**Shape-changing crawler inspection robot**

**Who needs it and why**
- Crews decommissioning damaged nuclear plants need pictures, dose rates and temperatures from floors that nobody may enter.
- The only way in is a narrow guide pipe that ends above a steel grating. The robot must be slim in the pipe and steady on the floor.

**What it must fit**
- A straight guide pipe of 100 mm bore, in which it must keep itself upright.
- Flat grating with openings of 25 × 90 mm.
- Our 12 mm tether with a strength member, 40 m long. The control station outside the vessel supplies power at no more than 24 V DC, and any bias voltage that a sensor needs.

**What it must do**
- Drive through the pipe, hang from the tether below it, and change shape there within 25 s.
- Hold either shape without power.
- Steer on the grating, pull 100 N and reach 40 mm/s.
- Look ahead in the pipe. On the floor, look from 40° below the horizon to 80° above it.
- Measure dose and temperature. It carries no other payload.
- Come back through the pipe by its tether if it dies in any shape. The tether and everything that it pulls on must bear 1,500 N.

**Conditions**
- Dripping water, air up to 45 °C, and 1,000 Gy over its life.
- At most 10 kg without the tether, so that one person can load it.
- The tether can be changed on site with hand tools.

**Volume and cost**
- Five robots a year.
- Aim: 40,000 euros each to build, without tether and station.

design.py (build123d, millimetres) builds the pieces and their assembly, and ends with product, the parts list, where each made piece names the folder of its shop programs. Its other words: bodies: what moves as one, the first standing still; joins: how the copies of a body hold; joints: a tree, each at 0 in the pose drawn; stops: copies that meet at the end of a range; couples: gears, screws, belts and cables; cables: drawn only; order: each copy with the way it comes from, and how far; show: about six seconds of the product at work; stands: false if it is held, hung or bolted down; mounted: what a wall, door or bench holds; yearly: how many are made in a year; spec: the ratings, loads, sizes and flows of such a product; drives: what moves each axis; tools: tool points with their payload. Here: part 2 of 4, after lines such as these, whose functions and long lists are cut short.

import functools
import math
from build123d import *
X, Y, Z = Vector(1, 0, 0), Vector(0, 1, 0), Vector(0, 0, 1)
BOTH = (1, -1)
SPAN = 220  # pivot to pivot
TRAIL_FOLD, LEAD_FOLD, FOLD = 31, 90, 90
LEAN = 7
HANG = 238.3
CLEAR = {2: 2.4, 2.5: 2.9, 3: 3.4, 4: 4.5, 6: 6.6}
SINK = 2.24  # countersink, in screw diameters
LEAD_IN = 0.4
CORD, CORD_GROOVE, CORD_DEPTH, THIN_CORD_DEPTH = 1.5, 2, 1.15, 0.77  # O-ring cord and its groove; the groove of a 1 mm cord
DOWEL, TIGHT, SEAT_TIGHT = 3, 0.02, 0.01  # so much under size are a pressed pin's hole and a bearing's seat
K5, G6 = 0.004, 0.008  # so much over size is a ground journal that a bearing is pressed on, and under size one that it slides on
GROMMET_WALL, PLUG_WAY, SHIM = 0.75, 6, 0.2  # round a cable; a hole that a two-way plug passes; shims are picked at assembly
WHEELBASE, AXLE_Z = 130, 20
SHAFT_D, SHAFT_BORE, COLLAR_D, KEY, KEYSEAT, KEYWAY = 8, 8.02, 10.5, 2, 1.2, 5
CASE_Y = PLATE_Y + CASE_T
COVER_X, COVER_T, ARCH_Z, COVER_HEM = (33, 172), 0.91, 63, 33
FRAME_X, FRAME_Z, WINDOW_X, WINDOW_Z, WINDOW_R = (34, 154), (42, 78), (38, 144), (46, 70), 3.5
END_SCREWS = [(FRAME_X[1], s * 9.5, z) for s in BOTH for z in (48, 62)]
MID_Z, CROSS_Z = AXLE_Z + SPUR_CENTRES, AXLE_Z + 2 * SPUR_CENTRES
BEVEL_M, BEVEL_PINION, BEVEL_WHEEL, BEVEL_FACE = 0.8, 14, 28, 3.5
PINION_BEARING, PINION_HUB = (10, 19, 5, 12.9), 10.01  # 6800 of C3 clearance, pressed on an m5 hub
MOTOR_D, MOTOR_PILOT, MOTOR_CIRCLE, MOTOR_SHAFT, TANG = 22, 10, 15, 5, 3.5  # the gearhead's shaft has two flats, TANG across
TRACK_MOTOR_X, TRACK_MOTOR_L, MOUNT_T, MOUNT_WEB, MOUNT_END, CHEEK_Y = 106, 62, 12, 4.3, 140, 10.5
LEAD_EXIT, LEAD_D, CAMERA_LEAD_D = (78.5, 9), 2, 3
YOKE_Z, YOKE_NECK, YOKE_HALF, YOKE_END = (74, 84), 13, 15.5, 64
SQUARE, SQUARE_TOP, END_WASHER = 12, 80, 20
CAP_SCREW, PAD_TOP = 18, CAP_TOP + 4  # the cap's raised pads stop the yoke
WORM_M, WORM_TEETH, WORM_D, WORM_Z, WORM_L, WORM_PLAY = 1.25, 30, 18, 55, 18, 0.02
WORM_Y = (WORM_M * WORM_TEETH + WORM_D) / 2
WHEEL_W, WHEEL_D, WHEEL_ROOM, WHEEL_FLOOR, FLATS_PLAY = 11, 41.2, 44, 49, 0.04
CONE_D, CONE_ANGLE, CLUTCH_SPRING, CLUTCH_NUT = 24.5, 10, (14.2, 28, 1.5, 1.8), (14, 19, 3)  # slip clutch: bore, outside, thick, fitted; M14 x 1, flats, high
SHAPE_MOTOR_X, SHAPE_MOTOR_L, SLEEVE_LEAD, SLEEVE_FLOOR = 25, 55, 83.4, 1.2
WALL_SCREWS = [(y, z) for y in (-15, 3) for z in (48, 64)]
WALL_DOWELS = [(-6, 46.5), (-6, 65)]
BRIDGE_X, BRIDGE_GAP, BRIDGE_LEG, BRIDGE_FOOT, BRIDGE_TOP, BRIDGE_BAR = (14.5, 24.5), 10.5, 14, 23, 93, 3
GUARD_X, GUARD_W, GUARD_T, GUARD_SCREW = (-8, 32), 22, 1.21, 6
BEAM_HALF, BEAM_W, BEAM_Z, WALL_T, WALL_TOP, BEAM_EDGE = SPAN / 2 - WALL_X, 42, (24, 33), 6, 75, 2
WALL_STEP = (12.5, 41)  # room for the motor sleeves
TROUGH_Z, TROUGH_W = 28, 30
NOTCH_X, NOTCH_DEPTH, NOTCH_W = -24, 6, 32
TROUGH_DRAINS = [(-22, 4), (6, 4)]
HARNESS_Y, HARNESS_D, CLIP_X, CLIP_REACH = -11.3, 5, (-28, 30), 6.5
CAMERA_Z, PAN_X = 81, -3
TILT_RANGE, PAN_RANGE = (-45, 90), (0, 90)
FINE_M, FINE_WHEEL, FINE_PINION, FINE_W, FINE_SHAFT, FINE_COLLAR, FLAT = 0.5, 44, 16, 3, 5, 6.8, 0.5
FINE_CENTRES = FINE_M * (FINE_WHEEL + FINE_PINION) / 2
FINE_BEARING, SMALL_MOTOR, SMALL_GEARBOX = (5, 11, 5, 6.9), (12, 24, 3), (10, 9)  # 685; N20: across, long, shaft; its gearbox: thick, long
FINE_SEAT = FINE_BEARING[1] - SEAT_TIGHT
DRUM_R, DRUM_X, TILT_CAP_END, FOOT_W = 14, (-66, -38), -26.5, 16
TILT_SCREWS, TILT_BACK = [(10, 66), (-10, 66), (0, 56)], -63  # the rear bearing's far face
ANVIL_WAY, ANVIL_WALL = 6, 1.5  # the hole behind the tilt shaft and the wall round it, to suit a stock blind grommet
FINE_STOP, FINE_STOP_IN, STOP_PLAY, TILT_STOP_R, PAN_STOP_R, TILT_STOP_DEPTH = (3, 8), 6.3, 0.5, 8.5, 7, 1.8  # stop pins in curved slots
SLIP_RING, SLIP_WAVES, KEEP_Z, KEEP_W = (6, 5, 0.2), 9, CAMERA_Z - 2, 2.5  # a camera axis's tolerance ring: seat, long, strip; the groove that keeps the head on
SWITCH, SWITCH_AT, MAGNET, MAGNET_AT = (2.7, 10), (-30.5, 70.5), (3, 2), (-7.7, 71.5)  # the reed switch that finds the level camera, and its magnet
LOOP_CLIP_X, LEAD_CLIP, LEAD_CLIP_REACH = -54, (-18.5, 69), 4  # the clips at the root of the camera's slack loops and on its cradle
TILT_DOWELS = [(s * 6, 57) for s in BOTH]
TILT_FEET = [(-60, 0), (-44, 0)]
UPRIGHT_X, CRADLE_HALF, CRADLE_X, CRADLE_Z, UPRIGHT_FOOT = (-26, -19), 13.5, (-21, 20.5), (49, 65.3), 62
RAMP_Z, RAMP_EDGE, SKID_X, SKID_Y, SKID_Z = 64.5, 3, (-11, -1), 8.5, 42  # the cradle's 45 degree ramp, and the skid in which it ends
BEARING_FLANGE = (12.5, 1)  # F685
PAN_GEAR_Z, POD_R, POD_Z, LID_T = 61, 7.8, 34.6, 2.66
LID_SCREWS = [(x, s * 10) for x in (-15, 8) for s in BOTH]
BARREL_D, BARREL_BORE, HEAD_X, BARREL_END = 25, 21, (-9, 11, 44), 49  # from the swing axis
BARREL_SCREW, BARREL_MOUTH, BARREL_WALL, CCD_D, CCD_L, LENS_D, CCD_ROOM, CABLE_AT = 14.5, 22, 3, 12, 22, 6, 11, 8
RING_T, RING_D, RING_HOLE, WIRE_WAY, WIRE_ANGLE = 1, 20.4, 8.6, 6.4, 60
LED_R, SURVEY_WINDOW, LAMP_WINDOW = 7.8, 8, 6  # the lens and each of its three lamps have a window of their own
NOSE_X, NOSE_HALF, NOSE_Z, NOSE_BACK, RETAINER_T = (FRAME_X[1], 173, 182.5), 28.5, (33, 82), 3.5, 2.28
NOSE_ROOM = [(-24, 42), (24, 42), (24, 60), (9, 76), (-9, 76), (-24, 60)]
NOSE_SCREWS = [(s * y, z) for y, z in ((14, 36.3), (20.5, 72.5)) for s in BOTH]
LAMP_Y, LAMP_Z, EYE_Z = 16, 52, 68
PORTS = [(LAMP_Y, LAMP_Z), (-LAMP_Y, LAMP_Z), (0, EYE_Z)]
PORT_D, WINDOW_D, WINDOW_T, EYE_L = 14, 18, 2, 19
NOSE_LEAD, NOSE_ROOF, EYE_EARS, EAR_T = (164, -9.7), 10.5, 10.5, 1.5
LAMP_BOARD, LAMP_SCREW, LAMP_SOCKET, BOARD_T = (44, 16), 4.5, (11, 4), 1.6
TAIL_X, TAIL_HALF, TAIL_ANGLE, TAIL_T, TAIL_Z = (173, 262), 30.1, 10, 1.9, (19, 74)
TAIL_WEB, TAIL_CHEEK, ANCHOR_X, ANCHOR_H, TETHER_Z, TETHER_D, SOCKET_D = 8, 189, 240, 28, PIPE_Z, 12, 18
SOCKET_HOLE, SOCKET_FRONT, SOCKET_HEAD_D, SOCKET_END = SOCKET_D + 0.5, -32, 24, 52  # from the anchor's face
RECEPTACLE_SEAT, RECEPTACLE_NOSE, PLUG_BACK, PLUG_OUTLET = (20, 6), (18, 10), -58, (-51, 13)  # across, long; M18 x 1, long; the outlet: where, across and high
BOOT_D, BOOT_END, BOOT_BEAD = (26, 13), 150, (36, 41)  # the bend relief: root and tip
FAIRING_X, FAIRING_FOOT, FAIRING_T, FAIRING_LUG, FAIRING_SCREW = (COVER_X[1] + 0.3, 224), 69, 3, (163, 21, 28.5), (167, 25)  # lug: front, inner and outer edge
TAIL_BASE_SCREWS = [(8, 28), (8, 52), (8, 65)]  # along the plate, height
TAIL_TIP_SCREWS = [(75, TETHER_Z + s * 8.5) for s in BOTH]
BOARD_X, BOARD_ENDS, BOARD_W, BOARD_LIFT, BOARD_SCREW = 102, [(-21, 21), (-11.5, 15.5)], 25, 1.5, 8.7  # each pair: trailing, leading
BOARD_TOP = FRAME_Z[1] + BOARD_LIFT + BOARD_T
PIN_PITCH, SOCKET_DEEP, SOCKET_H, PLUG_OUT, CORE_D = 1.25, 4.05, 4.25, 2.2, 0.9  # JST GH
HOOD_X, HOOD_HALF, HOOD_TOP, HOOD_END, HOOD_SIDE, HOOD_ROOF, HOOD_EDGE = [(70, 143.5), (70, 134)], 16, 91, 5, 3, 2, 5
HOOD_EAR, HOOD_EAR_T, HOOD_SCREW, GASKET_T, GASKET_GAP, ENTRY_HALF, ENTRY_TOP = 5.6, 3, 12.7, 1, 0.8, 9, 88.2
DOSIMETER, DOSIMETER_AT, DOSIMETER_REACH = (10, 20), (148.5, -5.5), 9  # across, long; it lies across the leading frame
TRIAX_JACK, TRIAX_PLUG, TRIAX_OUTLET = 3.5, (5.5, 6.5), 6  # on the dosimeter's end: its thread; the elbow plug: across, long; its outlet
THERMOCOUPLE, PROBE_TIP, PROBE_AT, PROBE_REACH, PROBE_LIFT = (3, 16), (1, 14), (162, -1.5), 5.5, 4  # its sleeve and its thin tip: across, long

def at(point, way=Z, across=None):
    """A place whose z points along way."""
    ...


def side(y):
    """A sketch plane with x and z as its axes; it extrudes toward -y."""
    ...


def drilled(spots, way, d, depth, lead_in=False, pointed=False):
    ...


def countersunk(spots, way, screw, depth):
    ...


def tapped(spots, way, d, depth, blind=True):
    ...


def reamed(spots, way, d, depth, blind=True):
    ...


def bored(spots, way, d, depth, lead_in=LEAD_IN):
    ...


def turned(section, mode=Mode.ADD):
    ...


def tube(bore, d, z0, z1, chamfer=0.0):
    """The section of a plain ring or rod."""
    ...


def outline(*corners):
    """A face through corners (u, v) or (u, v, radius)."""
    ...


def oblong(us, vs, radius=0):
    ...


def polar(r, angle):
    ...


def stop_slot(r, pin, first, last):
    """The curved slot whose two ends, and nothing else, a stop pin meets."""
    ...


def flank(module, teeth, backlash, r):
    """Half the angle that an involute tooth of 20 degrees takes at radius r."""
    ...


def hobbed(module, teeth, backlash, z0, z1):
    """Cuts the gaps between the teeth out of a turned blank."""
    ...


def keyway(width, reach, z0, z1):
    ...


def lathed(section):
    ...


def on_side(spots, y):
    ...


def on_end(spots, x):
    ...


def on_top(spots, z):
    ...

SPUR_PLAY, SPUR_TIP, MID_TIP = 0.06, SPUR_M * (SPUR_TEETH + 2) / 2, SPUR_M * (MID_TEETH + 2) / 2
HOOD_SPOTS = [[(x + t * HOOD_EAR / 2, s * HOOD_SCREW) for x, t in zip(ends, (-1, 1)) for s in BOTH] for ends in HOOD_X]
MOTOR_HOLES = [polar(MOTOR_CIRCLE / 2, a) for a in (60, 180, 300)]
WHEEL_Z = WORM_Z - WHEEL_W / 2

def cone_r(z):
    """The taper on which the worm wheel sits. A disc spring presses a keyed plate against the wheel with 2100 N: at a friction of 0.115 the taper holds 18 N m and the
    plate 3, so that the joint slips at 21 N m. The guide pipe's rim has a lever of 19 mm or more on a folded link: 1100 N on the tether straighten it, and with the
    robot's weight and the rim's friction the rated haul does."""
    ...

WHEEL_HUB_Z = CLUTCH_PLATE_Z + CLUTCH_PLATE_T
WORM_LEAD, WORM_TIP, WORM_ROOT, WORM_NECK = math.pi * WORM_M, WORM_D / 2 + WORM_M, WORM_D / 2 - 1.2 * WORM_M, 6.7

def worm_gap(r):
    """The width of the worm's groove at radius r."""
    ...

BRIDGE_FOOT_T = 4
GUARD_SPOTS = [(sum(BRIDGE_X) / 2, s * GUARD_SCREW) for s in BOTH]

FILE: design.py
def make_guard_bridge():
    foot = PAD_TOP + BRIDGE_FOOT_T
    half = [(BRIDGE_GAP, BRIDGE_TOP - BRIDGE_BAR, 2.5), (BRIDGE_GAP, PAD_TOP), (BRIDGE_FOOT, PAD_TOP), (BRIDGE_FOOT, foot, 0.5), (BRIDGE_LEG, foot, 1.2), (BRIDGE_LEG, BRIDGE_TOP, 3)]
    with BuildPart() as bridge:
        extrude(Plane.YZ.offset(BRIDGE_X[0]) * outline(*half, *[(-y, *rest) for y, *rest in half[::-1]]), BRIDGE_X[1] - BRIDGE_X[0])
        drilled([(CAP_SCREW, s * CAP_SCREW, foot) for s in BOTH], -Z, CLEAR[3], BRIDGE_FOOT_T)
        tapped(on_top(GUARD_SPOTS, BRIDGE_TOP), -Z, 2.5, BRIDGE_BAR, blind=False)
    return bridge.part


def make_guard_plate():
    with BuildPart() as plate:
        extrude(oblong(GUARD_X, (-GUARD_W / 2, GUARD_W / 2), 3), GUARD_T)
        drilled(on_top(GUARD_SPOTS, GUARD_T), -Z, CLEAR[2.5], GUARD_T)
    return plate.part


# ======================================================================== body and survey camera
CLIP_SPOTS = [(x, HARNESS_Y - CLIP_REACH) for x in CLIP_X]  # on the trough's rim, where a driver passes the camera
WALL_FACE = BEAM_HALF - WALL_T


def beam_outline():
    half = BEAM_W / 2
    return outline((-BEAM_HALF, -half, 3), (BEAM_HALF, -half, 3), (BEAM_HALF, half, 3), (NOTCH_X + NOTCH_W / 2, half, 6), (NOTCH_X + 4, half - NOTCH_DEPTH - 1, 12),
                   (NOTCH_X - NOTCH_W / 2, half, 6), (-BEAM_HALF, half, 3))


def make_beam():
    with BuildPart() as beam:
        extrude(Plane.XY.offset(BEAM_Z[0]) * beam_outline(), WALL_TOP - BEAM_Z[0])
        fillet(beam.faces().sort_by(Axis.Z)[0].edges(), BEAM_EDGE)
        extrude(Plane.XY.offset(BEAM_Z[1]) * oblong((-WALL_FACE, WALL_FACE), (-30, 30)), 50, mode=Mode.SUBTRACT)
        extrude(Plane.XY.offset(WALL_STEP[1]) * oblong((-SPAN, SPAN), (WALL_STEP[0], 30)), 50, mode=Mode.SUBTRACT)
        extrude(Plane.XY.offset(TROUGH_Z) * oblong((-WALL_FACE + 1, WALL_FACE - 1), (-TROUGH_W / 2, TROUGH_W / 2 - 3), 6.5), 9, mode=Mode.SUBTRACT)
        countersunk(on_top(TILT_FEET + TROUGH_DRAINS, BEAM_Z[0]), Z, 4, TROUGH_Z - BEAM_Z[0])
        tapped(on_top(CLIP_SPOTS, BEAM_Z[1]), -Z, 3, 5)
        for s in BOTH:
            drilled(on_end(WALL_SCREWS, s * BEAM_HALF), -s * X, CLEAR[4], WALL_T)
            reamed(on_end(WALL_DOWELS, s * BEAM_HALF), -s * X, DOWEL + 0.02, WALL_T, blind=False)
    return beam.part


TILT_MOTOR_Z, PAN_MOTOR_X, FINE_HUB = CAMERA_Z - FINE_CENTRES, PAN_X + FINE_CENTRES, FINE_W + 1
TILT_SET_X, PAN_SET_Z, MOTOR_ROOM, POD_NOTCH = DRUM_X[1] - 11, PAN_GEAR_Z - 6, SMALL_MOTOR[1] + 1, 1.9
PAN_LEAD_Z, LEAD_CLIP_SPOT = POD_Z + POD_NOTCH - LEAD_D / 2, (LEAD_CLIP[0] - LEAD_CLIP_REACH, -CRADLE_HALF, LEAD_CLIP[1])
LOOP_CLIP_SPOT = (LOOP_CLIP_X, -DRUM_R, CAMERA_Z - CLIP_REACH)


def drum_outline(foot):
    half = [(FOOT_W / 2, foot, 1), (FOOT_W / 2, 54, 8), (DRUM_R, 62, 6), (DRUM_R, CAMERA_Z + DRUM_R, DRUM_R)]
    return outline(*half, *[(-y, *rest) for y, *rest in half[::-1]])


def gear_room(pinion_room):
    """The pocket round a camera wheel at the origin and its pinion on +x."""
    wheel = FINE_M * (FINE_WHEEL + 2) / 2 + 0.7
    room = (Face(Wire.make_circle(wheel)) + Pos(FINE_CENTRES, 0) * pinion_room).face()
    return room.fillet_2d(1.5, [corner for corner in room.vertices() if abs(corner.Y) > 1 and abs(math.hypot(corner.X, corner.Y) - wheel) < 1e-3])


def gearbox_seat():
    """The pocket that keys the gearbox of an N20 motor, with its corners relieved."""
    a, b = SMALL_GEARBOX[0] / 2 + 0.05, SMALL_MOTOR[0] / 2 + 0.05
    return (oblong((-a, a), (-b, b)) + [Pos(s * (a - 0.7), t * (b - 0.7)) * Face(Wire.make_circle(1.25)) for s in BOTH for t in BOTH]).face()


def make_tilt_housing():
    front = DRUM_X[1]
    with BuildPart() as housing:
        extrude(Plane.YZ.offset(DRUM_X[0]) * drum_outline(TROUGH_Z), front - DRUM_X[0])
        bored([(front, 0, CAMERA_Z)], -X, SMALL_MOTOR[0] + 0.03, front - TILT_BACK - FINE_BEARING[2])
        bored([(TILT_BACK + FINE_BEARING[2], 0, CAMERA_Z)], -X, FINE_SEAT, FINE_BEARING[2], LEAD_IN / 2)
        drilled([(TILT_BACK, 0, CAMERA_Z)], -X, 9, TILT_BACK - DRUM_X[0] - ANVIL_WALL)
        drilled([(DRUM_X[0], 0, CAMERA_Z)], X, ANVIL_WAY, ANVIL_WALL, lead_in=True)  # way for the anvil pin that backs the shaft while the cradle is pressed on
        extrude(Plane(origin=(front, 0, TILT_MOTOR_Z), x_dir=Z, z_dir=-X) * gearbox_seat(), SMALL_GEARBOX[1], mode=Mode.SUBTRACT)
        bored([(front, 0, TILT_MOTOR_Z)], -X, SMALL_MOTOR[0] + 0.03, MOTOR_ROOM)
        drilled([(DRUM_X[0], 0, TILT_MOTOR_Z)], X, 9, front - DRUM_X[0] - MOTOR_ROOM, lead_in=True)  # way for the motor's lead and its plug; it is potted with silicone
        tapped(on_end(TILT_SCREWS, front), -X, 2.5, 5.5)
        reamed(on_end(TILT_DOWELS, front), -X, DOWEL - TIGHT, 4)
        tapped([(TILT_SET_X, -DRUM_R, TILT_MOTOR_Z)], Y, 3, DRUM_R - 5.5, blind=False)
        tapped([LOOP_CLIP_SPOT], Y, 3, 5)
        tapped(on_top(TILT_FEET, TROUGH_Z), Z, 4, 8)
    return housing.part


def make_tilt_cap():
    back, seat = DRUM_X[1], DRUM_X[1] + FINE_HUB
    with BuildPart() as cap:
        extrude(Plane.YZ.offset(back) * drum_outline(50), TILT_CAP_END - back)
        extrude(Plane(origin=(back, 0, CAMERA_Z), x_dir=-Z, z_dir=X) * gear_room(Face(Wire.make_circle(5.5))), FINE_HUB, mode=Mode.SUBTRACT)
        bored([(seat, 0, CAMERA_Z)], X, FINE_SEAT, FINE_BEARING[2])
        reamed(on_end(TILT_DOWELS, back), X, DOWEL + 0.02, 4.5)
        drilled([(seat + FINE_BEARING[2], 0, CAMERA_Z)], X, 9, 0.5)
        drilled([(TILT_CAP_END, 0, CAMERA_Z)], -X, FINE_SHAFT + 0.3, TILT_CAP_END - seat - FINE_BEARING[2])
        extrude(Plane(origin=(TILT_CAP_END, 0, CAMERA_Z), x_dir=-Z, z_dir=X) * stop_slot(TILT_STOP_R, FINE_STOP[0], *TILT_RANGE), TILT_STOP_DEPTH, dir=-X, mode=Mode.SUBTRACT)
        countersunk(on_end(TILT_SCREWS, TILT_CAP_END), -X, 2.5, TILT_CAP_END - back)
        drilled(on_side([SWITCH_AT], -DRUM_R), Y, SWITCH[0] + 0.1, SWITCH[1] + 1.5, pointed=True)  # with room to set the switch before it is potted
    return cap.part


def cradle_outline(rear):
    return outline((rear, -CRADLE_HALF, 1.5), (CRADLE_X[1], -CRADLE_HALF, 10), (CRADLE_X[1], CRADLE_HALF, 10), (rear, CRADLE_HALF, 1.5))


UPRIGHT_R, SLIP_SEAT = 11, SLIP_RING[1] + 0.2
UPRIGHT_TOP = CAMERA_Z + UPRIGHT_R


def cradle_blank():
    """The cradle before its ramp is cut and its upright is rounded."""
    (low, top), flange, (rear, front) = CRADLE_Z, BEARING_FLANGE[1], UPRIGHT_X
    with BuildPart() as cradle:
        extrude(Plane.XY.offset(low) * cradle_outline(CRADLE_X[0]), top - low)
        extrude(Plane.XY.offset(UPRIGHT_FOOT) * outline((rear, -CRADLE_HALF, 1.5), (front, -CRADLE_HALF, 1.5), (front, CRADLE_HALF, 1.5), (rear + RAMP_EDGE, CRADLE_HALF),
                                                        (rear, CRADLE_HALF - RAMP_EDGE)), UPRIGHT_TOP - UPRIGHT_FOOT)
        extrude(Plane.XY.offset(SKID_Z) * outline((SKID_X[0], SKID_Y), (SKID_X[1], SKID_Y, 1.5), (SKID_X[1], CRADLE_HALF), (SKID_X[0], CRADLE_HALF)), low - SKID_Z)
        with Locations((PAN_MOTOR_X, 0, POD_Z)):
            Cylinder(POD_R, low - POD_Z, align=(Align.CENTER, Align.CENTER, Align.MIN))
        extrude(Plane(origin=(PAN_X, 0, PAN_GEAR_Z)) * gear_room(oblong((-6.5, 6.5), (-7.1, 7.1), 2.5)), top - PAN_GEAR_Z, mode=Mode.SUBTRACT)
        extrude(Plane(origin=(PAN_MOTOR_X, 0, PAN_GEAR_Z)) * gearbox_seat(), -SMALL_GEARBOX[1], mode=Mode.SUBTRACT)
        for z in (low, PAN_GEAR_Z - flange):
            extrude(Pos(PAN_X, 0, z) * Face(Wire.make_circle(BEARING_FLANGE[0] / 2 + 0.3)), flange, mode=Mode.SUBTRACT)
        bored([(PAN_X, 0, PAN_GEAR_Z - flange)], -Z, FINE_SEAT, PAN_GEAR_Z - low - 2 * flange)
        bored([(PAN_MOTOR_X, 0, PAN_GEAR_Z)], -Z, SMALL_MOTOR[0] + 0.03, MOTOR_ROOM, LEAD_IN / 2)
        tapped(on_top(LID_SCREWS, top), -Z, 2, 5)
        reamed([(rear, 0, CAMERA_Z)], X, SLIP_RING[0], SLIP_SEAT)
        reamed([(rear, 0, CAMERA_Z)], X, FINE_SHAFT + 0.02, front - rear, blind=False)
        reamed([(rear, 0, CAMERA_Z - TILT_STOP_R)], X, FINE_STOP[0] - TIGHT, front - rear, blind=False)
        tapped([(PAN_MOTOR_X - 2, -CRADLE_HALF, PAN_SET_Z)], Y, 3, CRADLE_HALF - SMALL_MOTOR[0] / 2, blind=False)
        tapped([LEAD_CLIP_SPOT], Y, 2, 3.8)
        drilled(on_end([MAGNET_AT], rear), X, MAGNET[0] + 0.1, MAGNET[1], pointed=True)
        with BuildSketch(Plane(origin=(PAN_MOTOR_X, 0, POD_Z))):  # way for the motor's lead and its plug; it is potted with silicone
            Circle(4.5)
            Rectangle(POD_R + 1, LEAD_D + 2, align=(Align.MAX, Align.CENTER))
        extrude(amount=POD_NOTCH, mode=Mode.SUBTRACT)
    return cradle.part


def make_cradle():
    """When a dead robot is hauled back, the guide pipe's rim meets the ramp and turns the cradle down on its tolerance ring, until the skid and the pod behind it are in the pipe."""
    rear, foot = UPRIGHT_X[0], SKID_Z - 1
    rounded = outline((-CRADLE_HALF, UPRIGHT_FOOT), (CRADLE_HALF, UPRIGHT_FOOT), (CRADLE_HALF, UPRIGHT_TOP, UPRIGHT_R), (-CRADLE_HALF, UPRIGHT_TOP, UPRIGHT_R))
    blank = cradle_blank()
    with BuildPart() as cradle:
        add(blank)
        extrude(side(0) * outline((rear - 1, RAMP_Z + 1), (rear - 1, foot), (rear + RAMP_Z - foot, foot)), DRUM_R, both=True, mode=Mode.SUBTRACT)
        extrude(Plane.YZ.offset(rear) * (oblong((-DRUM_R, DRUM_R), (CAMERA_Z, UPRIGHT_TOP + 1)) - rounded), UPRIGHT_X[1] - rear, dir=X, mode=Mode.SUBTRACT)
    return cradle.part


LID_SEAL_DEPTH, PAN_STOP = 1.3, X * PAN_X + polar(PAN_STOP_R, PAN_RANGE[1] / 2)


def lid_blank():
    return cradle_outline(UPRIGHT_X[1] + 0.3)


def make_cradle_lid():
    """It shuts the swing gears in with their grease and carries the swing's stop pin: an O-ring seals the shaft, and it is bedded in flange sealant."""
    with BuildPart() as lid:
        extrude(lid_blank(), LID_T)
        drilled([(PAN_X, 0, 0)], Z, FINE_SHAFT + 0.3, LID_T)
        drilled([(PAN_X, 0, 0)], Z, FINE_SHAFT + 1.6, LID_SEAL_DEPTH)
        reamed([PAN_STOP], Z, FINE_STOP[0] - TIGHT, LID_T, blind=False)
        countersunk(on_top(LID_SCREWS, LID_T), -Z, 2, LID_T)
    return lid.part


FINE_PLAY, FINE_R, FINE_GROOVE = 0.04, (FINE_SHAFT - G6) / 2, 2
PINION_BORE, PINION_FLAT, PINION_Z = SMALL_MOTOR[2] + 0.02, SMALL_MOTOR[2] / 2 - FLAT + 0.01, (0.4, FINE_HUB - 0.4)
CAMERA_PINION = [(1, PINION_Z[0]), (FINE_M * (FINE_PINION + 2) / 2, PINION_Z[0]), (FINE_M * (FINE_PINION + 2) / 2, PINION_Z[1]), (1, PINION_Z[1])]
PAN_TOP, TILT_END = CAMERA_Z + 2, UPRIGHT_X[1] + 2


def wheel_on_shaft(collar, z):
    """The part of a camera shaft's section from its collar's foot over the wheel, which is cut on the shaft, to the next journal."""
    tip = FINE_M * (FINE_WHEEL + 2) / 2
    return [(FINE_R, collar), (FINE_COLLAR / 2, collar), (FINE_COLLAR / 2, z + 0.5, 0.4), (tip, z + 0.5), (tip, z + 0.5 + FINE_W), (FINE_COLLAR / 2, z + 0.5 + FINE_W),
            (FINE_COLLAR / 2, z + FINE_HUB), (FINE_R, z + FINE_HUB)]


def fine_groove(z, width):
    return [(FINE_R, z), (FINE_GROOVE, z), (FINE_GROOVE, z + width), (FINE_R, z + width)]


TILT_SHAFT = [(0, TILT_BACK + 0.2), (FINE_R, TILT_BACK + 0.2, LEAD_IN), *wheel_on_shaft(TILT_BACK + FINE_BEARING[2] + 0.05, DRUM_X[1]), *fine_groove(UPRIGHT_X[1], 0.75),
              (FINE_R, TILT_END, LEAD_IN), (0, TILT_END)]
PAN_SHAFT = [(0, CRADLE_Z[0] - 2.2), (FINE_R, CRADLE_Z[0] - 2.2, LEAD_IN), *fine_groove(CRADLE_Z[0] - 0.75, 0.75), *wheel_on_shaft(PAN_GEAR_Z, PAN_GEAR_Z),
             *fine_groove(KEEP_Z - KEEP_W / 2, KEEP_W), (FINE_R, PAN_TOP, LEAD_IN), (0, PAN_TOP)]


def make_camera_pinion():
    bore = Face(Wire.make_circle(PINION_BORE / 2)) - oblong((-3, 3), (PINION_FLAT, 3))
    with BuildPart() as pinion:
        turned(CAMERA_PINION)
        hobbed(FINE_M, FINE_PINION, FINE_PLAY, 0, FINE_HUB)
        extrude(bore, FINE_HUB, dir=Z, mode=Mode.SUBTRACT)
    return pinion.part


def camera_shaft(section, wheel):
    with BuildPart() as shaft:
        turned(section)
        hobbed(FINE_M, FINE_WHEEL, FINE_PLAY, wheel, wheel + FINE_HUB)
    return shaft.part


def make_tilt_shaft():
    return camera_shaft(TILT_SHAFT, DRUM_X[1])


def make_pan_shaft():
    return camera_shaft(PAN_SHAFT, PAN_GEAR_Z)


HEAD_RING, HEAD_SPIGOT, HEAD_PILOT, HEAD_STEP, CCD_SET = 20.5, BARREL_BORE / 2 - 0.02, BARREL_MOUTH / 2 - 0.02, BARREL_SCREW + 2, 33
CCD_BACK, BARREL_FLOOR = HEAD_X[2] - CCD_L, BARREL_END - BARREL_WALL
HEAD_GROOVE = BARREL_BORE / 2 - CORD_DEPTH
CAMERA_HEAD = [(0, HEAD_X[0]), (BARREL_D / 2, HEAD_X[0], 4), (BARREL_D / 2, HEAD_X[1], 0.5), (HEAD_PILOT, HEAD_X[1]), (HEAD_PILOT, HEAD_STEP), (HEAD_SPIGOT, HEAD_STEP + 0.5),
               (HEAD_SPIGOT, HEAD_RING - 1), (HEAD_GROOVE, HEAD_RING - 1), (HEAD_GROOVE, HEAD_RING + 1), (HEAD_SPIGOT, HEAD_RING + 1), (HEAD_SPIGOT, HEAD_X[2], 0.5),
               (CCD_D / 2 + 0.015, HEAD_X[2], 0.3), (CCD_D / 2 + 0.015, CCD_BACK), (CCD_ROOM / 2, CCD_BACK), (CCD_ROOM / 2, 5), (0, 5)]
# The barrel's mouth is wider than the free O-ring, which thus passes the screw holes untouched and is squeezed only on the slope behind them.
CAMERA_BARREL = [(BARREL_MOUTH / 2, HEAD_X[1], 0.3), (BARREL_D / 2, HEAD_X[1], 0.5), (BARREL_D / 2, BARREL_END, 1), (0, BARREL_END), (0, BARREL_FLOOR),
                 (BARREL_BORE / 2, BARREL_FLOOR), (BARREL_BORE / 2, HEAD_STEP + 2), (BARREL_MOUTH / 2, HEAD_STEP + 0.3)]
HEAD_SEAT, HEAD_SLOT_DEPTH = SLIP_SEAT + 0.8, 5.3
CABLE_WAY, HEAD_WALL = Y, 7.8  # in the head, whose x points up and whose y points to the inside of the U
BARREL_WAYS = [polar(1, a) for a in (0, 120, 240)]
SURVEY_PORTS = [([Vector()], SURVEY_WINDOW, LENS_D + 0.3), ([way * LED_R for way in BARREL_WAYS], LAMP_WINDOW, 4.8)]  # places, window, opening


def make_camera_head():
    with BuildPart() as head:
        turned(CAMERA_HEAD)
        slot = stop_slot(PAN_STOP_R, FINE_STOP[0], -PAN_RANGE[1] / 2, PAN_RANGE[1] / 2)  # the stop lies behind the tolerance ring, so that a slip doesn't shift the travel
        extrude(Plane(origin=(-BARREL_D / 2, 0, 0), x_dir=Z, z_dir=X) * slot, HEAD_SLOT_DEPTH, dir=X, mode=Mode.SUBTRACT)
        reamed([(-BARREL_D / 2, 0, 0)], X, SLIP_RING[0], HEAD_SEAT)
        reamed([(-BARREL_D / 2, 0, 0)], X, FINE_SHAFT + 0.02, BARREL_D / 2 + PAN_TOP - CAMERA_Z + 0.3)
        tapped([(KEEP_Z - CAMERA_Z, 0, HEAD_X[0])], Z, 3, -HEAD_X[0] - 1.8, blind=False)
        drilled([CABLE_WAY * (BARREL_D / 2) + Z * CABLE_AT], -CABLE_WAY, CAMERA_LEAD_D + 2 * GROMMET_WALL, HEAD_WALL + 0.5)  # way for the camera's cable
        drilled([polar(WIRE_WAY, WIRE_ANGLE) + Z * HEAD_X[2]], -Z, 3.2, CCD_L + 5, pointed=True)  # way for the lamp's wires
        tapped([(-HEAD_SPIGOT, 0, CCD_SET)], X, 2, 4.6, blind=False)
        for way in BARREL_WAYS:
            tapped([way * HEAD_PILOT + Z * BARREL_SCREW], -way, 2, 3.3)
    return head.part


def make_camera_barrel():
    with BuildPart() as barrel:
        turned(CAMERA_BARREL)
        for way in BARREL_WAYS:
            countersunk([way * (BARREL_D / 2) + Z * BARREL_SCREW], -way, 2, 1.7)
        for spots, window, opening in SURVEY_PORTS:
            drilled([spot + Z * BARREL_END for spot in spots], -Z, opening, BARREL_WALL)
            drilled([spot + Z * BARREL_END for spot in spots], -Z, window + 0.1, WINDOW_T)
    return barrel.part


def make_ring_board():
    with BuildPart() as board:
        with BuildSketch():
            Circle(RING_D / 2)
            Circle(RING_HOLE / 2, mode=Mode.SUBTRACT)
        extrude(amount=RING_T)
    return board.part


# ======================================================================== nose, tail and boards
def nose_room(grown=0.0):
    room = outline(*[(y, z, 5) for y, z in NOSE_ROOM])
    return Face(room.outer_wire().offset_2d(grown)) if grown else room


def nose_outline():
    return outline((-NOSE_HALF, NOSE_Z[0], 12), (NOSE_HALF, NOSE_Z[0], 12), (NOSE_HALF, NOSE_Z[1], 20), (-NOSE_HALF, NOSE_Z[1], 20))


PROBE_SPOT = (PROBE_AT[0], PROBE_AT[1] + PROBE_REACH)


def make_nose_housing():
    back, front = NOSE_X[:2]
    with BuildPart() as housing:
        extrude(Plane.YZ.offset(back) * nose_outline(), front - back)
        extrude(Plane.YZ.offset(back + NOSE_BACK) * nose_room(), front - back, mode=Mode.SUBTRACT)
        extrude(Plane.YZ.offset(front) * (nose_room(1 + CORD_GROOVE) - nose_room(1)), CORD_DEPTH, both=True, mode=Mode.SUBTRACT)
        drilled(END_SCREWS, X, CLEAR[4], NOSE_BACK)
        drilled(END_SCREWS, X, 7.6, CORD_DEPTH)  # seats of the O-rings that seal these screws against the frame
        drilled(on_top([NOSE_LEAD], NOSE_Z[1]), -Z, PLUG_WAY, NOSE_ROOF)  # way for the nose cable and its two plugs
        tapped(on_top([PROBE_SPOT], NOSE_Z[1]), -Z, 2.5, 3.8)
        tapped(on_end(NOSE_SCREWS, front), -X, 2.5, 6.5)
    return housing.part


WINDOW_SEAT, EYE_FRONT = NOSE_X[2] - WINDOW_T - CORD_DEPTH, NOSE_X[2] - WINDOW_T - 0.3
EYE_SPOTS = [(s * EYE_EARS, EYE_Z) for s in BOTH]
LAMP_SPOTS = [(s * LAMP_SCREW, LAMP_Z) for s in BOTH]


def make_nose_bezel():
    back, front = NOSE_X[1:]
    with BuildPart() as bezel:
        extrude(Plane.YZ.offset(back) * nose_outline(), front - back)
        bored(on_end(PORTS, front), -X, WINDOW_D + 0.1, front - WINDOW_SEAT)
        reamed(on_end(PORTS, back), X, PORT_D + 0.03, WINDOW_SEAT - back, blind=False)
        drilled(on_end(NOSE_SCREWS, front), -X, CLEAR[2.5], front - back)
        tapped(on_end(LAMP_SPOTS, back), X, 2.5, 5.2)
        tapped(on_end(EYE_SPOTS, back), X, 2, 4.3)
    return bezel.part


def make_window_retainer():
    with BuildPart() as retainer:
        extrude(nose_outline(), RETAINER_T)
        drilled(on_top(PORTS, RETAINER_T), -Z, WINDOW_D - 2, RETAINER_T)
        drilled(on_top(NOSE_SCREWS, RETAINER_T), -Z, CLEAR[2.5], RETAINER_T)
    return retainer.part


def make_lamp_board():
    with BuildPart() as board:
        with BuildSketch():
            RectangleRounded(*LAMP_BOARD, 3)
            with GridLocations(2 * LAMP_SCREW, 0, 2, 1):
                Circle(1.35, mode=Mode.SUBTRACT)
        extrude(amount=BOARD_T)
    return board.part


def bus_board(k):
    with BuildPart() as board:
        extrude(oblong(BOARD_ENDS[k], (-BOARD_W / 2, BOARD_W / 2), 1.5), BOARD_T)
        with GridLocations(0, 2 * BOARD_SCREW, 1, 2):
            Hole(1.35)
    return board.part


def make_junction_board():
    return bus_board(0)


def make_leading_board():
    return bus_board(1)


def hood_room(k):
    return oblong((HOOD_X[k][0] + HOOD_END, HOOD_X[k][1] - HOOD_END), (HOOD_SIDE - HOOD_HALF, HOOD_HALF - HOOD_SIDE), 2.5)


HOOD_EARS = [(rear - HOOD_EAR, front + HOOD_EAR) for rear, front in HOOD_X]


def hood_blank(k):
    """The hood of crawler k before it is hollowed."""
    frame, across = Plane.XY.offset(FRAME_Z[1]), (-HOOD_HALF, HOOD_HALF)
    with BuildPart() as blank:
        extrude(frame * oblong(HOOD_X[k], across, HOOD_EDGE + 0.5), HOOD_TOP - FRAME_Z[1])
        fillet(blank.faces().sort_by(Axis.Z)[-1].edges(), HOOD_EDGE)
        extrude(frame * oblong(HOOD_EARS[k], across, 2), HOOD_EAR_T)
    return blank.part

def board_hood(k):
    """It shuts a board in. Its four ears stand on the frame and set the squeeze of the gasket; the cables pass in slit inserts in its two ends."""
    frame = Plane.XY.offset(FRAME_Z[1])
    with BuildPart() as hood:
        add(hood_blank(k))
        extrude(frame * oblong((HOOD_X[k][0] - 0.2, HOOD_X[k][1] + 0.2), (-HOOD_HALF, HOOD_HALF)), GASKET_GAP, mode=Mode.SUBTRACT)
        extrude(frame * oblong(HOOD_EARS[k], (-ENTRY_HALF, ENTRY_HALF)), ENTRY_TOP - FRAME_Z[1], mode=Mode.SUBTRACT)
        extrude(frame * hood_room(k), HOOD_TOP - HOOD_ROOF - FRAME_Z[1], mode=Mode.SUBTRACT)
        drilled(on_top(HOOD_SPOTS[k], FRAME_Z[1]), Z, 2.7, HOOD_EAR_T)
    return hood.part


def make_junction_hood():
    return board_hood(0)


def make_leading_hood():
    return board_hood(1)


def gasket(k):
    with BuildPart() as sheet:
        extrude(oblong(HOOD_X[k], (-HOOD_HALF, HOOD_HALF), 2) - hood_room(k), GASKET_T)
    return sheet.part


def make_hood_gasket():
    return gasket(0)


def make_leading_gasket():
    return gasket(1)


def tail_half(x):
    return TAIL_HALF - (x - TAIL_X[0]) * math.tan(math.radians(TAIL_ANGLE))


def tail_normal(s):
    return polar(1, s * (90 - TAIL_ANGLE))


def on_tail(spots, s, out=0.0):
    """Points on the slanted face that a tail plate lies on."""
    return [Vector(TAIL_X[0], s * TAIL_HALF, z) + polar(run, -s * TAIL_ANGLE) + tail_normal(s) * out for run, z in spots]


FAIRING_SPOTS = [(FAIRING_SCREW[0], s * FAIRING_SCREW[1]) for s in BOTH]


def make_tail_block():
    web = FRAME_X[1] + TAIL_WEB
    half = [(FRAME_X[1], TAIL_HALF, 2), (TAIL_X[0], TAIL_HALF), (TAIL_CHEEK, tail_half(TAIL_CHEEK), 1), (TAIL_CHEEK, 19, 1), (web, 21, 7.5)]
    with BuildPart() as block:
        extrude(Plane.XY.offset(TAIL_Z[0]) * outline(*half, *[(x, -y, *radius) for x, y, *radius in half[::-1]]), FAIRING_FOOT - TAIL_Z[0])
        drilled(END_SCREWS, X, CLEAR[4], TAIL_WEB)
        tapped(on_top(FAIRING_SPOTS, FAIRING_FOOT), -Z, 3, 8)
        for s in BOTH:
            tapped(on_tail(TAIL_BASE_SCREWS, s), -tail_normal(s), 4, 9.4, blind=False)
    return block.part


def tail_cone(less=0.0):
    """A cone from the arch of the cover to the tether's anchor."""
    rims = ((FAIRING_X[0], ARCH_Z, CASE_Y + COVER_T + 0.3), (ANCHOR_X, TETHER_Z, ANCHOR_H / 2 + 2))
    return Solid.make_loft([Plane(origin=(x, 0, z), x_dir=-Z, z_dir=X) * Wire.make_circle(r - less) for x, z, r in rims], ruled=True)


def make_tail_fairing():
    """A ramp between the tail plates that leads the cover's edge into the guide pipe as the robot is hauled back."""
    foot, (front, inner, outer) = Plane.XY.offset(FAIRING_FOOT), FAIRING_LUG
    between = outline(*[(x, s * (tail_half(max(x, TAIL_X[0])) - 0.3)) for x, s in zip(FAIRING_X + FAIRING_X[::-1], (-1, -1, 1, 1))])
    with BuildPart() as fairing:
        add(tail_cone())
        extrude(foot * between, CASE_Y, mode=Mode.INTERSECT)
        add(tail_cone(FAIRING_T + 0.5), mode=Mode.SUBTRACT)
        for s in BOTH:
            extrude(foot * outline((front, s * inner, 2), (TAIL_X[0] + 6, s * inner), (TAIL_X[0] + 6, s * outer), (front, s * outer, 2)), FAIRING_T)
        drilled(on_top(FAIRING_SPOTS, FAIRING_FOOT), Z, CLEAR[3], FAIRING_T)
    return fairing.part


TAIL_RUN = (TAIL_X[1] - TAIL_X[0]) / math.cos(math.radians(TAIL_ANGLE)) - 1


def make_tail_plate():
    with BuildPart() as plate:
        extrude(outline((0, TAIL_Z[0], 1), (14, TAIL_Z[0], 10), (TAIL_RUN, TETHER_Z - ANCHOR_H / 2 + 1, 3), (TAIL_RUN, TETHER_Z + ANCHOR_H / 2 - 1, 3), (10, TAIL_Z[1], 10),
                        (0, TAIL_Z[1], 1)), TAIL_T)
        drilled(on_top(TAIL_BASE_SCREWS, TAIL_T), -Z, CLEAR[4], TAIL_T)
        drilled(on_top(TAIL_TIP_SCREWS, TAIL_T), -Z, CLEAR[3], TAIL_T)
    return plate.part


def make_tether_anchor():
    ends = (ANCHOR_X, TAIL_X[1])
    with BuildPart() as anchor:
        extrude(Plane.XY.offset(TETHER_Z - ANCHOR_H / 2) * outline(*[(x, s * tail_half(x), 1) for x, s in zip(ends + ends[::-1], (-1, -1, 1, 1))]), ANCHOR_H)
        drilled([(ANCHOR_X, 0, TETHER_Z)], X, SOCKET_HOLE, TAIL_X[1] - ANCHOR_X, lead_in=True)
        for s in BOTH:
            tapped(on_tail(TAIL_TIP_SCREWS, s), -tail_normal(s), 3, 5)
    return anchor.part


SOCKET_THREAD, SOCKET_PITCH, SOCKET_BORE, BOOT_SEAT = (TAIL_X[1] - ANCHOR_X - 3, 33), 1.5, TETHER_D + 0.2, 7.9
POTTING_CONE, SOCKET_MOUTH = [(SOCKET_BORE / 2, -2), (9.5, -20)], [(6.9, SOCKET_END), (SOCKET_BORE / 2, SOCKET_END - 4)]
SEAT_END, BOOT_GROOVE = SOCKET_FRONT + RECEPTACLE_SEAT[1], [(BOOT_SEAT, BOOT_BEAD[0]), *[(BOOT_SEAT - 0.6, z) for z in BOOT_BEAD], (BOOT_SEAT, BOOT_BEAD[1])]
# The strength member is potted in the cone; ahead of it the cores are soldered to the receptacle, which then shuts the socket.
TETHER_SOCKET = [(RECEPTACLE_SEAT[0] / 2, SOCKET_FRONT, 0.3), (SOCKET_HEAD_D / 2, SOCKET_FRONT, 0.5), (SOCKET_HEAD_D / 2, 0, 0.5), (SOCKET_D / 2, 0),
                 (SOCKET_D / 2, SOCKET_THREAD[1] - 1), (BOOT_SEAT, SOCKET_THREAD[1]), *BOOT_GROOVE, (BOOT_SEAT, SOCKET_END, 0.4), *SOCKET_MOUTH, *POTTING_CONE,
                 (POTTING_CONE[1][0], SEAT_END), (RECEPTACLE_SEAT[0] / 2, SEAT_END)]


def make_tether_socket():
    return lathed(TETHER_SOCKET)


# ======================================================================== bought parts
SOCKET_HEAD = {2: (3.8, 1.5), 2.5: (4.5, 2), 3: (5.5, 2.5), 4: (7, 3)}  # ISO 4762: head, key
BUTTON_HEAD = {2.5: (4.7, 1.4, 1.5), 3: (5.7, 1.65, 2), 4: (7.6, 2.2, 2.5)}  # ISO 7380: head, height, key
SMALL_KEY = {2: 1.3, 2.5: 1.5, 3: 2, 4: 2.5, 6: 4}


@functools.cache
def screw(standard, d, length):
    tip = [(0, -length), (d / 2, -length, 0.1 * d)]
    if standard == "ISO4762":
        head, key = SOCKET_HEAD[d]
        section, top = tip + [(d / 2, 0), (head / 2, 0), (head / 2, d, 0.08 * d), (0, d)], d
    elif standard == "ISO7380":
        head, top, key = BUTTON_HEAD[d]
        section = tip + [(d / 2, 0), (head / 2, 0), (head / 2, 0.15 * top), (0.42 * head, 0.55 * top), (0.26 * head, top), (0, top)]
    elif standard == "ISO10642":
        section, top, key = tip + [(d / 2, d / 2 - SINK * d / 2), (SINK * d / 2, 0), (0, 0)], 0, SMALL_KEY[d]
    elif standard == "ISO4028":
        section, top, key = [(0, -length), (d / 3, -length), (d / 3, d / 2 - length), (d / 2, 2 * d / 3 - length), (d / 2, 0), (0, 0)], 0, d / 2
    else:
        section, top, key = tip + [(d / 2, 0), (0, 0)], 0, d / 2
    with BuildPart() as piece:
        turned(section)
        with BuildSketch(Plane.XY.offset(top)):
            RegularPolygon(key / 2, 6, major_radius=False)
        extrude(amount=-0.42 * d, mode=Mode.SUBTRACT)
    return piece.part


def nut(d, flats, height):
    with BuildPart() as piece:
        with BuildSketch():
            RegularPolygon(flats / 2, 6, major_radius=False)
            Circle(d / 2, mode=Mode.SUBTRACT)
        extrude(amount=height)
    return piece.part


def ring(bore, d, height, chamfer=0.0):
    return lathed(tube(bore, d, 0, height, chamfer))


def grommet(lead, bore, wall, rim=1.0):
    """It goes in along z until its head meets the wall and its barb opens behind; its waist is 0.2 larger than the hole."""
    hole = bore / 2
    return lathed([(lead / 2, -1), (hole + rim, -1, 0.3), (hole + rim, 0), (hole + 0.1, 0), (hole + 0.1, wall), (hole + 0.55, wall), (hole - 0.2, wall + 1), (lead / 2, wall + 1)])


def lip_seal(bore, d, width):
    """Its cup and lip open toward -z, which is laid to the wet side."""
    r = bore / 2
    return lathed([(r, 0.6), (r + 0.6, 0.6), (d / 2 - 1.6, width - 1.2), (d / 2 - 1, width - 1.2), (d / 2 - 1, 0), (d / 2, 0), (d / 2, width), (r + 0.4, width), (r, width - 1)])


def survey_camera():
    """Its lens stands in the barrel's middle opening, where an O-ring shuts the light of the lamps out."""
    lens, shoulder = BARREL_END - WINDOW_T - 0.2, BARREL_FLOOR - THIN_CORD_DEPTH
    return lathed([(0, CCD_BACK), (CCD_D / 2, CCD_BACK, 0.2), (CCD_D / 2, HEAD_X[2] - 0.1), (4, HEAD_X[2] - 0.1), (4, shoulder), (LENS_D / 2, shoulder), (LENS_D / 2, lens, 0.2),
                   (2.3, lens), (0, lens - 1)])


def pipe_camera():
    """A camera head with its lens on z = 0 and two ears that lie on the bezel's back."""
    ears = NOSE_X[1] - EYE_FRONT
    with BuildPart() as head:
        turned([(0, -EYE_L), (PORT_D / 2, -EYE_L, 0.5), (PORT_D / 2, 0, 0.4), (4.5, 0), (3, -1.5), (0, -0.8)])
        extrude(Plane.XY.offset(ears) * oblong((-2.3, 2.3), (-EYE_EARS - 2.3, EYE_EARS + 2.3), 2.3), -EAR_T)
        drilled([(0, s * EYE_EARS, ears) for s in BOTH], -Z, CLEAR[2], EAR_T)
    return head.part


def bearing(bore, d, width, shoulder, flange=None):
    """Inner ring, and outer ring with its seals."""
    lip, land = shoulder / 2 + 0.05, (d + bore - shoulder) / 2
    foot = [(flange[0] / 2, 0), (flange[0] / 2, flange[1]), (d / 2, flange[1])] if flange else [(d / 2, 0, 0.3)]
    inner = lathed([(bore / 2, 0, 0.25), (shoulder / 2, 0), (shoulder / 2, width), (bore / 2, width, 0.25)])
    return inner, lathed([(lip, 0.3), (land, 0.3), (land, 0), *foot, (d / 2, width, 0.3), (land, width), (land, width - 0.3), (lip, width - 0.3)])


def e_clip(groove, d):
    with BuildPart() as clip:
        with BuildSketch():
            Circle(d / 2)
            Circle(groove / 2, mode=Mode.SUBTRACT)
            Polygon((0, -0.44 * groove), (d, -0.44 * groove), (d, 0.44 * groove), (0, 0.44 * groove), align=None, mode=Mode.SUBTRACT)
        extrude(amount=0.7)
    return clip.part


def tolerance_ring():
    """A split ring of waved spring strip. Its nine waves, each squeezed 0.06, press with 2400 N in all: at a friction of 0.15 it slips on its shaft at 0.9 N m."""
    seat, length, strip = SLIP_RING
    with BuildPart() as piece:
        turned(tube(0, FINE_SHAFT + 2 * strip, 0, length))
        with Locations((0, 0, length / 2)), PolarLocations(seat / 2 - 0.48, SLIP_WAVES, 180 / SLIP_WAVES):
            Cylinder(0.5, length - 1.5)
        drilled([(0, 0, 0)], Z, 2 * FINE_R - TIGHT, length)
        keyway(0.3, seat, 0, length)
    return piece.part


def key(width, length):
    with BuildPart() as piece:
        extrude(Plane.YZ * oblong((-width / 2, width / 2), (-length / 2, length / 2), width / 2), width)
    return piece.part


def o_ring(bore, cord):
    with BuildPart() as piece:
        Torus((bore + cord) / 2, cord / 2)
    return piece.part


def laid_cord(line):
    """An O-ring as it lies in a groove that follows the edge of a face."""
    path = line.outer_wire()
    return Solid.sweep(Plane(origin=path @ 0, z_dir=path % 0) * Face(Wire.make_circle(CORD / 2)), path)


def gearmotor(length):
    """The case of a 22 mm gearmotor, its face on z = 0."""
    r, pilot, bore = MOTOR_D / 2, MOTOR_PILOT / 2 - 0.01, MOTOR_SHAFT / 2 + 0.03
    with BuildPart() as case:
        turned([(0, -length), (r, -length, 0.5), (r, -length / 2 - 0.3), (r - 0.3, -length / 2), (r, -length / 2 + 0.3), (r, 0, 0.3), (pilot, 0), (pilot, 1.5, 0.3), (bore, 1.5),
                (bore, -5), (0, -5)])
        drilled(MOTOR_HOLES, -Z, 2, 5)
    return case.part


def small_gearmotor():
    """The case of an N20 gearmotor, its face on z = 0 and its flats toward x."""
    (d, length, shaft), (thick, gearbox) = SMALL_MOTOR, SMALL_GEARBOX
    with BuildPart() as case:
        turned(tube(0, d, -length, 0))
        extrude(oblong((-thick / 2, thick / 2), (-d, d)), -length, mode=Mode.INTERSECT)
        extrude(oblong((-thick / 2, thick / 2), (-d / 2, d / 2), 0.5), -gearbox)
        drilled([(0, 0, 0)], -Z, shaft + 0.06, 5)
    return case.part


def motor_shaft(d, length, flats=((-3, -TANG / 2), (TANG / 2, 3)), start=4):
    with BuildPart() as shaft:
        turned(tube(0, d, -4.97, length, 0.3))
        for y0, y1 in flats:
            extrude(Plane.XY.offset(start) * oblong((-d, d), (y0, y1)), length, mode=Mode.SUBTRACT)
    return shaft.part


def wheel_teeth(h):
    """The worm wheel's outline at height h above the worm's axis: what the thread leaves standing as the two roll together, a tooth on +x."""
    pitch, reach, throat = WORM_M * WORM_TEETH / 2, WORM_TIP + 0.2 * WORM_M, WORM_D / 2 - WORM_M
    root, tip = WORM_Y - math.sqrt(reach ** 2 - h ** 2), min(WHEEL_D / 2, WORM_Y - math.sqrt(throat ** 2 - h ** 2))

    def flank_at(r, s):
        swept = []
        for radius in (reach - (reach - WORM_ROOT) * k / 40 for k in range(41)):
            near = math.sqrt(radius ** 2 - h ** 2)
            along, out = WORM_LEAD * math.atan2(h, near) / math.tau + s * (WORM_LEAD - worm_gap(radius) + SPUR_PLAY) / 2, WORM_Y - near
            if out < r + 1e-6:
                swept += [s * (math.atan2(u, out) - (u - along) / pitch) for u in (t * math.sqrt(max(r ** 2 - out ** 2, 0)) for t in BOTH)]
        return r, s * math.degrees(max(swept))

    down, up = ([flank_at(root + (tip - root) * share, s) for share in (0, 0.2, 0.45, 0.7, 1)] for s in (-1, 1))
    edges = []
    for k in range(WORM_TEETH):
        first, second, following = ([polar(r, angle + 360 * (k + n + 0.5) / WORM_TEETH) + Z * (WORM_Z + h) for r, angle in way] for way, n in ((down, 0), (up, 0), (down, 1)))
        edges += [Edge.make_spline(first[::-1]), Edge.make_line(first[0], second[0]), Edge.make_spline(second), Edge.make_line(second[-1], following[-1])]
    return Wire(edges)


def worm_wheel():
    """A stock throated wheel, rebored to the clutch's taper and recessed for its spring."""
    top, recess = WHEEL_Z + WHEEL_W, CLUTCH_SPRING[1] / 2 + 0.3
    with BuildPart() as wheel:
        add(Solid.make_loft([wheel_teeth(k * WHEEL_W / 6) for k in range(-3, 4)]))
        turned([(0, WHEEL_Z), (recess, WHEEL_Z), (recess, WHEEL_HUB_Z), (cone_r(WHEEL_HUB_Z), WHEEL_HUB_Z), (cone_r(top), top), (0, top)], Mode.SUBTRACT)
    return wheel.part


def disc_spring(bore, d, thick, height):
    return lathed([(bore / 2, 0), (d / 2, height - thick), (d / 2, height), (bore / 2, thick)])


def end_washer():
    high = YOKE_Z[1] - SQUARE_TOP
    return lathed([(CLEAR[6] / 2, 0), (END_WASHER / 2, 0, 0.3), (END_WASHER / 2, high, 0.5), (SINK * 3, high), (CLEAR[6] / 2, high - SINK * 3 + CLEAR[6] / 2)])


def bevel_gear(teeth, mate, hub, back, front):
    """A stock straight bevel gear with its cone's apex at the origin, its body toward -z and a tooth on +x."""
    cone = math.atan2(teeth, mate)
    reach = BEVEL_M * teeth / 2 / math.sin(cone)
    virtual, small = teeth / math.cos(cone), 1 - BEVEL_FACE / reach
    on_back_cone = lambda rise, f: (f * (reach * math.sin(cone) + rise * math.cos(cone)), f * (rise * math.sin(cone) - reach * math.cos(cone)))
    rises = [k * BEVEL_M for k in (-1.25, -0.6, 0, 0.5, 1.2)]
    spread = [180 / teeth - flank(BEVEL_M, virtual, 0.09, BEVEL_M * virtual / 2 + rise) / math.cos(cone) for rise in rises]
    corners = [(rise, 180 / teeth + s * half) for s in BOTH for rise, half in list(zip(rises, spread))[::s]]
    ends = [[polar(on_back_cone(rise, f)[0], angle) + Z * on_back_cone(rise, f)[1] for rise, angle in corners] for f in (small - 0.12, 1.08)]
    rim = len(corners)
    walls = [Face(Wire.make_polygon([ends[0][k], ends[0][(k + 1) % rim], ends[1][(k + 1) % rim], ends[1][k]])) for k in range(rim)]
    caps = [Face(Wire.make_polygon([end[k], end[k + 1], end[-k - 2], end[-k - 1]])) for end in ends for k in range(len(rises) - 1)]
    gap = Solid(Shell(walls + caps)).fix()
    heel, toe = on_back_cone(-1.6 * BEVEL_M, 1), on_back_cone(-1.6 * BEVEL_M, small)
    shoulder = heel[1] - 0.6 if teeth > mate else back + PINION_BEARING[2]
    with BuildPart() as gear:
        turned([(0, back), (hub / 2, back, 0.3), (hub / 2, shoulder), (max(heel[0], hub / 2 + 1), shoulder), on_back_cone(BEVEL_M, 1), on_back_cone(BEVEL_M, small),
                (toe[0], front), (0, front)])
        add([Rot(0, 0, 360 * k / teeth) * gap for k in range(teeth)], mode=Mode.SUBTRACT)
        if teeth > mate:
            drilled([(0, 0, back)], Z, SHAFT_BORE, -back, lead_in=True)
            keyway(KEY, KEYWAY, back, 0)
        else:
            extrude(Plane.XY.offset(back) * (Face(Wire.make_circle(MOTOR_SHAFT / 2 + 0.01)) & oblong((-3, 3), (-TANG / 2 - 0.01, TANG / 2 + 0.01))), -back, dir=Z, mode=Mode.SUBTRACT)
    return gear.part


def p_clip(d, reach, screw=3):
    """A P-clip round a cable that lies along x on z = 0; its screw stands reach to +y."""
    with BuildPart() as clip:
        with BuildSketch(Plane.YZ):
            with Locations((0, d / 2 + 0.5)):
                Circle(d / 2 + 0.5)
            Polygon((0, 0), (reach + 3.2, 0), (reach + 3.2, 1), (0, 1), align=None)
            with Locations((0, d / 2 + 0.5)):
                Circle(d / 2, mode=Mode.SUBTRACT)
        extrude(amount=3, both=True)
        drilled([(0, reach, 1)], -Z, screw + 0.2, 1)
    return clip.part


def connector(ways):
    """Socket and keyed plug, the mouth on x = 0 facing +x; the plug's latch catches in a window of the socket's roof."""
    half, roof, floor = PIN_PITCH * (ways - 1) / 2 + 2.25, SOCKET_H - 0.6, 0.55 - SOCKET_DEEP
    keyed = lambda half: Plane.YZ.offset(floor) * outline((-half, 0.6), (half, 0.6), (half, roof - 0.6), (half - 0.6, roof), (-half, roof))
    with BuildPart() as plug:
        extrude(keyed(half - 0.78), PLUG_OUT - floor)
        extrude(side(0.8) * outline((-2.6, roof), (-1.25, roof), (-1.25, roof + 0.4), (-1.6, roof + 0.4)), 1.6)
    with BuildPart() as socket:
        extrude(oblong((-SOCKET_DEEP, 0), (-half, half)), SOCKET_H)
        extrude(keyed(half - 0.75), -floor, mode=Mode.SUBTRACT)
        extrude(Plane.XY.offset(roof) * oblong((-2.7, -1.2), (-0.9, 0.9)), 1, mode=Mode.SUBTRACT)
    return socket.part, plug.part


PLUG_Z = BOARD_TOP + SOCKET_H / 2
ENTRY_Z = PLUG_Z + 1.3
ENTRIES = {  # what passes each end of the two hoods: y and diameter
    (0, 0): {"camera": (6.5, CAMERA_LEAD_D), "level": (2.7, LEAD_D), "tilt": (-0.5, LEAD_D), "swing": (-3.7, LEAD_D), "shape": (-6.9, LEAD_D)},
    (0, 1): {"bus": (0, HARNESS_D)},
    (1, 0): {"bus": (0, HARNESS_D), "shape": (6.9, LEAD_D)},
    (1, 1): {"camera": (-6.5, CAMERA_LEAD_D), "thermocouple": (PROBE_AT[1], LEAD_D), "dosimeter": (6.9, LEAD_D)},
}


def cable_entry(k, end):
    """A slit rubber insert in one end of crawler k's hood. The hood squeezes it on the jackets, and its flange inside the wall takes their pull."""
    s, foot = 2 * end - 1, FRAME_Z[1] + GASKET_GAP
    wall = Plane.YZ.offset(HOOD_X[k][end] - s * HOOD_END)
    with BuildPart() as entry:
        extrude(wall * oblong((-ENTRY_HALF - 0.3, ENTRY_HALF + 0.3), (foot, ENTRY_TOP + 0.5)), s * HOOD_END)
        extrude(wall * oblong((-ENTRY_HALF - 1.3, ENTRY_HALF + 1.3), (foot + 0.5, ENTRY_TOP + 0.7)), -s)
        for y, d in ENTRIES[k, end].values():
            drilled([(HOOD_X[k][end], y, ENTRY_Z)], -s * X, d, HOOD_END + 1)
    return entry.part


RECEPTACLE_FLANGE = SOCKET_FRONT - 2
NOSE_TIP = RECEPTACLE_FLANGE - RECEPTACLE_NOSE[1]


def tether_receptacle():
    """Its threaded nose has a keyway for the plug's insert."""
    spigot, nose, well = RECEPTACLE_SEAT[0] / 2 - 0.04, RECEPTACLE_NOSE[0] / 2, RECEPTACLE_FLANGE - 2
    with BuildPart() as receptacle:
        turned([(0, well), (7, well), (7, NOSE_TIP, 0.3), (nose, NOSE_TIP, 0.5), (nose, RECEPTACLE_FLANGE), (SOCKET_HEAD_D / 2, RECEPTACLE_FLANGE, 0.5), (SOCKET_HEAD_D / 2, SOCKET_FRONT),
                (spigot, SOCKET_FRONT), (spigot, SEAT_END - 0.2, 0.3), (0, SEAT_END - 0.2)])
        keyway(2.1, 7.8, NOSE_TIP, well)
    return receptacle.part


def tether_plug():
    nose, mouth, insert, (outlet, size) = RECEPTACLE_NOSE[0] / 2, RECEPTACLE_FLANGE - 1, RECEPTACLE_FLANGE - 2.5, PLUG_OUTLET
    with BuildPart() as plug:
        turned([(0, PLUG_BACK), (nose, PLUG_BACK, 2), (nose, NOSE_TIP - 2), (11.5, NOSE_TIP - 2, 0.8), (11.5, mouth, 0.8), (nose, mouth), (nose, NOSE_TIP), (6.95, NOSE_TIP),
                (6.95, insert, 0.3), (0, insert)])
        extrude(Plane.XY.offset(NOSE_TIP) * oblong((0, 7.7), (-1, 1)), 6)
        extrude(Plane(origin=(0, 0, outlet), x_dir=Y, z_dir=X) * oblong((-size / 2, size / 2), (-4, 4), 4), size)
    return plug.part


def bend_relief():
    """A tapered boot with a bead that snaps into the socket's groove. Pulled square with half to three times the robot's weight, it keeps the tether to a radius of 3 d and more."""
    (root, tip), start = BOOT_D, SOCKET_THREAD[1]
    return lathed([(BOOT_SEAT, start, 0.4), (root / 2, start, 1), (root / 2, SOCKET_END), (tip / 2, BOOT_END, 0.2), (TETHER_D / 2, BOOT_END), (TETHER_D / 2, SOCKET_END),
                   (BOOT_SEAT, SOCKET_END), *BOOT_GROOVE[::-1]])


def dosimeter():
    """Its jack stands on z = 0."""
    d, length = DOSIMETER
    return lathed([(0, -length), (d / 2, -length, 0.8), (d / 2, 0, 0.8), (TRIAX_JACK / 2, 0), (TRIAX_JACK / 2, 3, 0.2), (0, 3)])


TRIAX_LEAD = 4.5  # from the dosimeter's end


def triax_plug():
    d, length = TRIAX_PLUG
    with BuildPart() as plug:
        turned([(TRIAX_JACK / 2, 0.5), (d / 2, 0.5, 0.3), (d / 2, length, 0.5), (0, length), (0, 3), (TRIAX_JACK / 2, 3)])
        extrude(Plane(origin=(0, 0, TRIAX_LEAD), z_dir=X) * Face(Wire.make_circle(LEAD_D / 2 + 0.4)), TRIAX_OUTLET)
    return plug.part


def thermocouple():
    (sleeve, run), (tip, reach) = THERMOCOUPLE, PROBE_TIP
    return lathed([(0, -run / 2), (sleeve / 2, -run / 2, 0.4), (sleeve / 2, run / 2, 0.6), (tip / 2, run / 2), (tip / 2, run / 2 + reach, 0.3), (0, run / 2 + reach)])


# ======================================================================== where the links stand
TRAILING = Pos(0, -47, HANG) * Rot(0, LEAN, 0) * at((0, 0, 0), Y, Z)
BODY = TRAILING * Rot(0, 0, 180 - TRAIL_FOLD) * Pos(SPAN / 2, 0, 0)
LEADING = BODY * Pos(SPAN / 2, 0, 0) * Rot(0, 0, -LEAD_FOLD)
CRAWLERS = [TRAILING, LEADING]
JOINTS = [(BODY * Pos(-SPAN / 2, 0, 0), 1), (BODY * Pos(SPAN / 2, 0, 0) * Rot(0, 0, 180), -1)]  # place, hand


def across(x, z):
    return at((x, 0, z), Y, Z)


def along(x, y, z):
    return at((x, y, z), X, Z)


def driven(spots, way):
    """The places of screws that go in along way."""
    return [at(spot, -Vector(way)) for spot in spots]


def worm_place(k):
    """The worm of joint k, turned so that its groove takes the tooth of the wheel that faces it."""
    joint, hand = JOINTS[k]
    tooth = (180 + hand * (TRAIL_FOLD, LEAD_FOLD)[k] - hand * 90) * WORM_TEETH
    return joint * at((0, hand * WORM_Y, WORM_Z), X, -hand * Y) * Rot(0, 0, hand * tooth)


SLEEVES = [joint * at((0, hand * WORM_Y, WORM_Z), X, Y) for joint, hand in JOINTS]
FLANGES = [sleeve * Rot(0, 0, 45 * hand - 45) for sleeve, (_, hand) in zip(SLEEVES, JOINTS)]
TRACK_MOTOR, APEX = along(TRACK_MOTOR_X, 0, CROSS_Z), along(WHEELBASE, 0, CROSS_Z)
SHAPE_MOTOR = Pos(0, 0, SHAPE_MOTOR_X) * Rot(180, 0, 0)
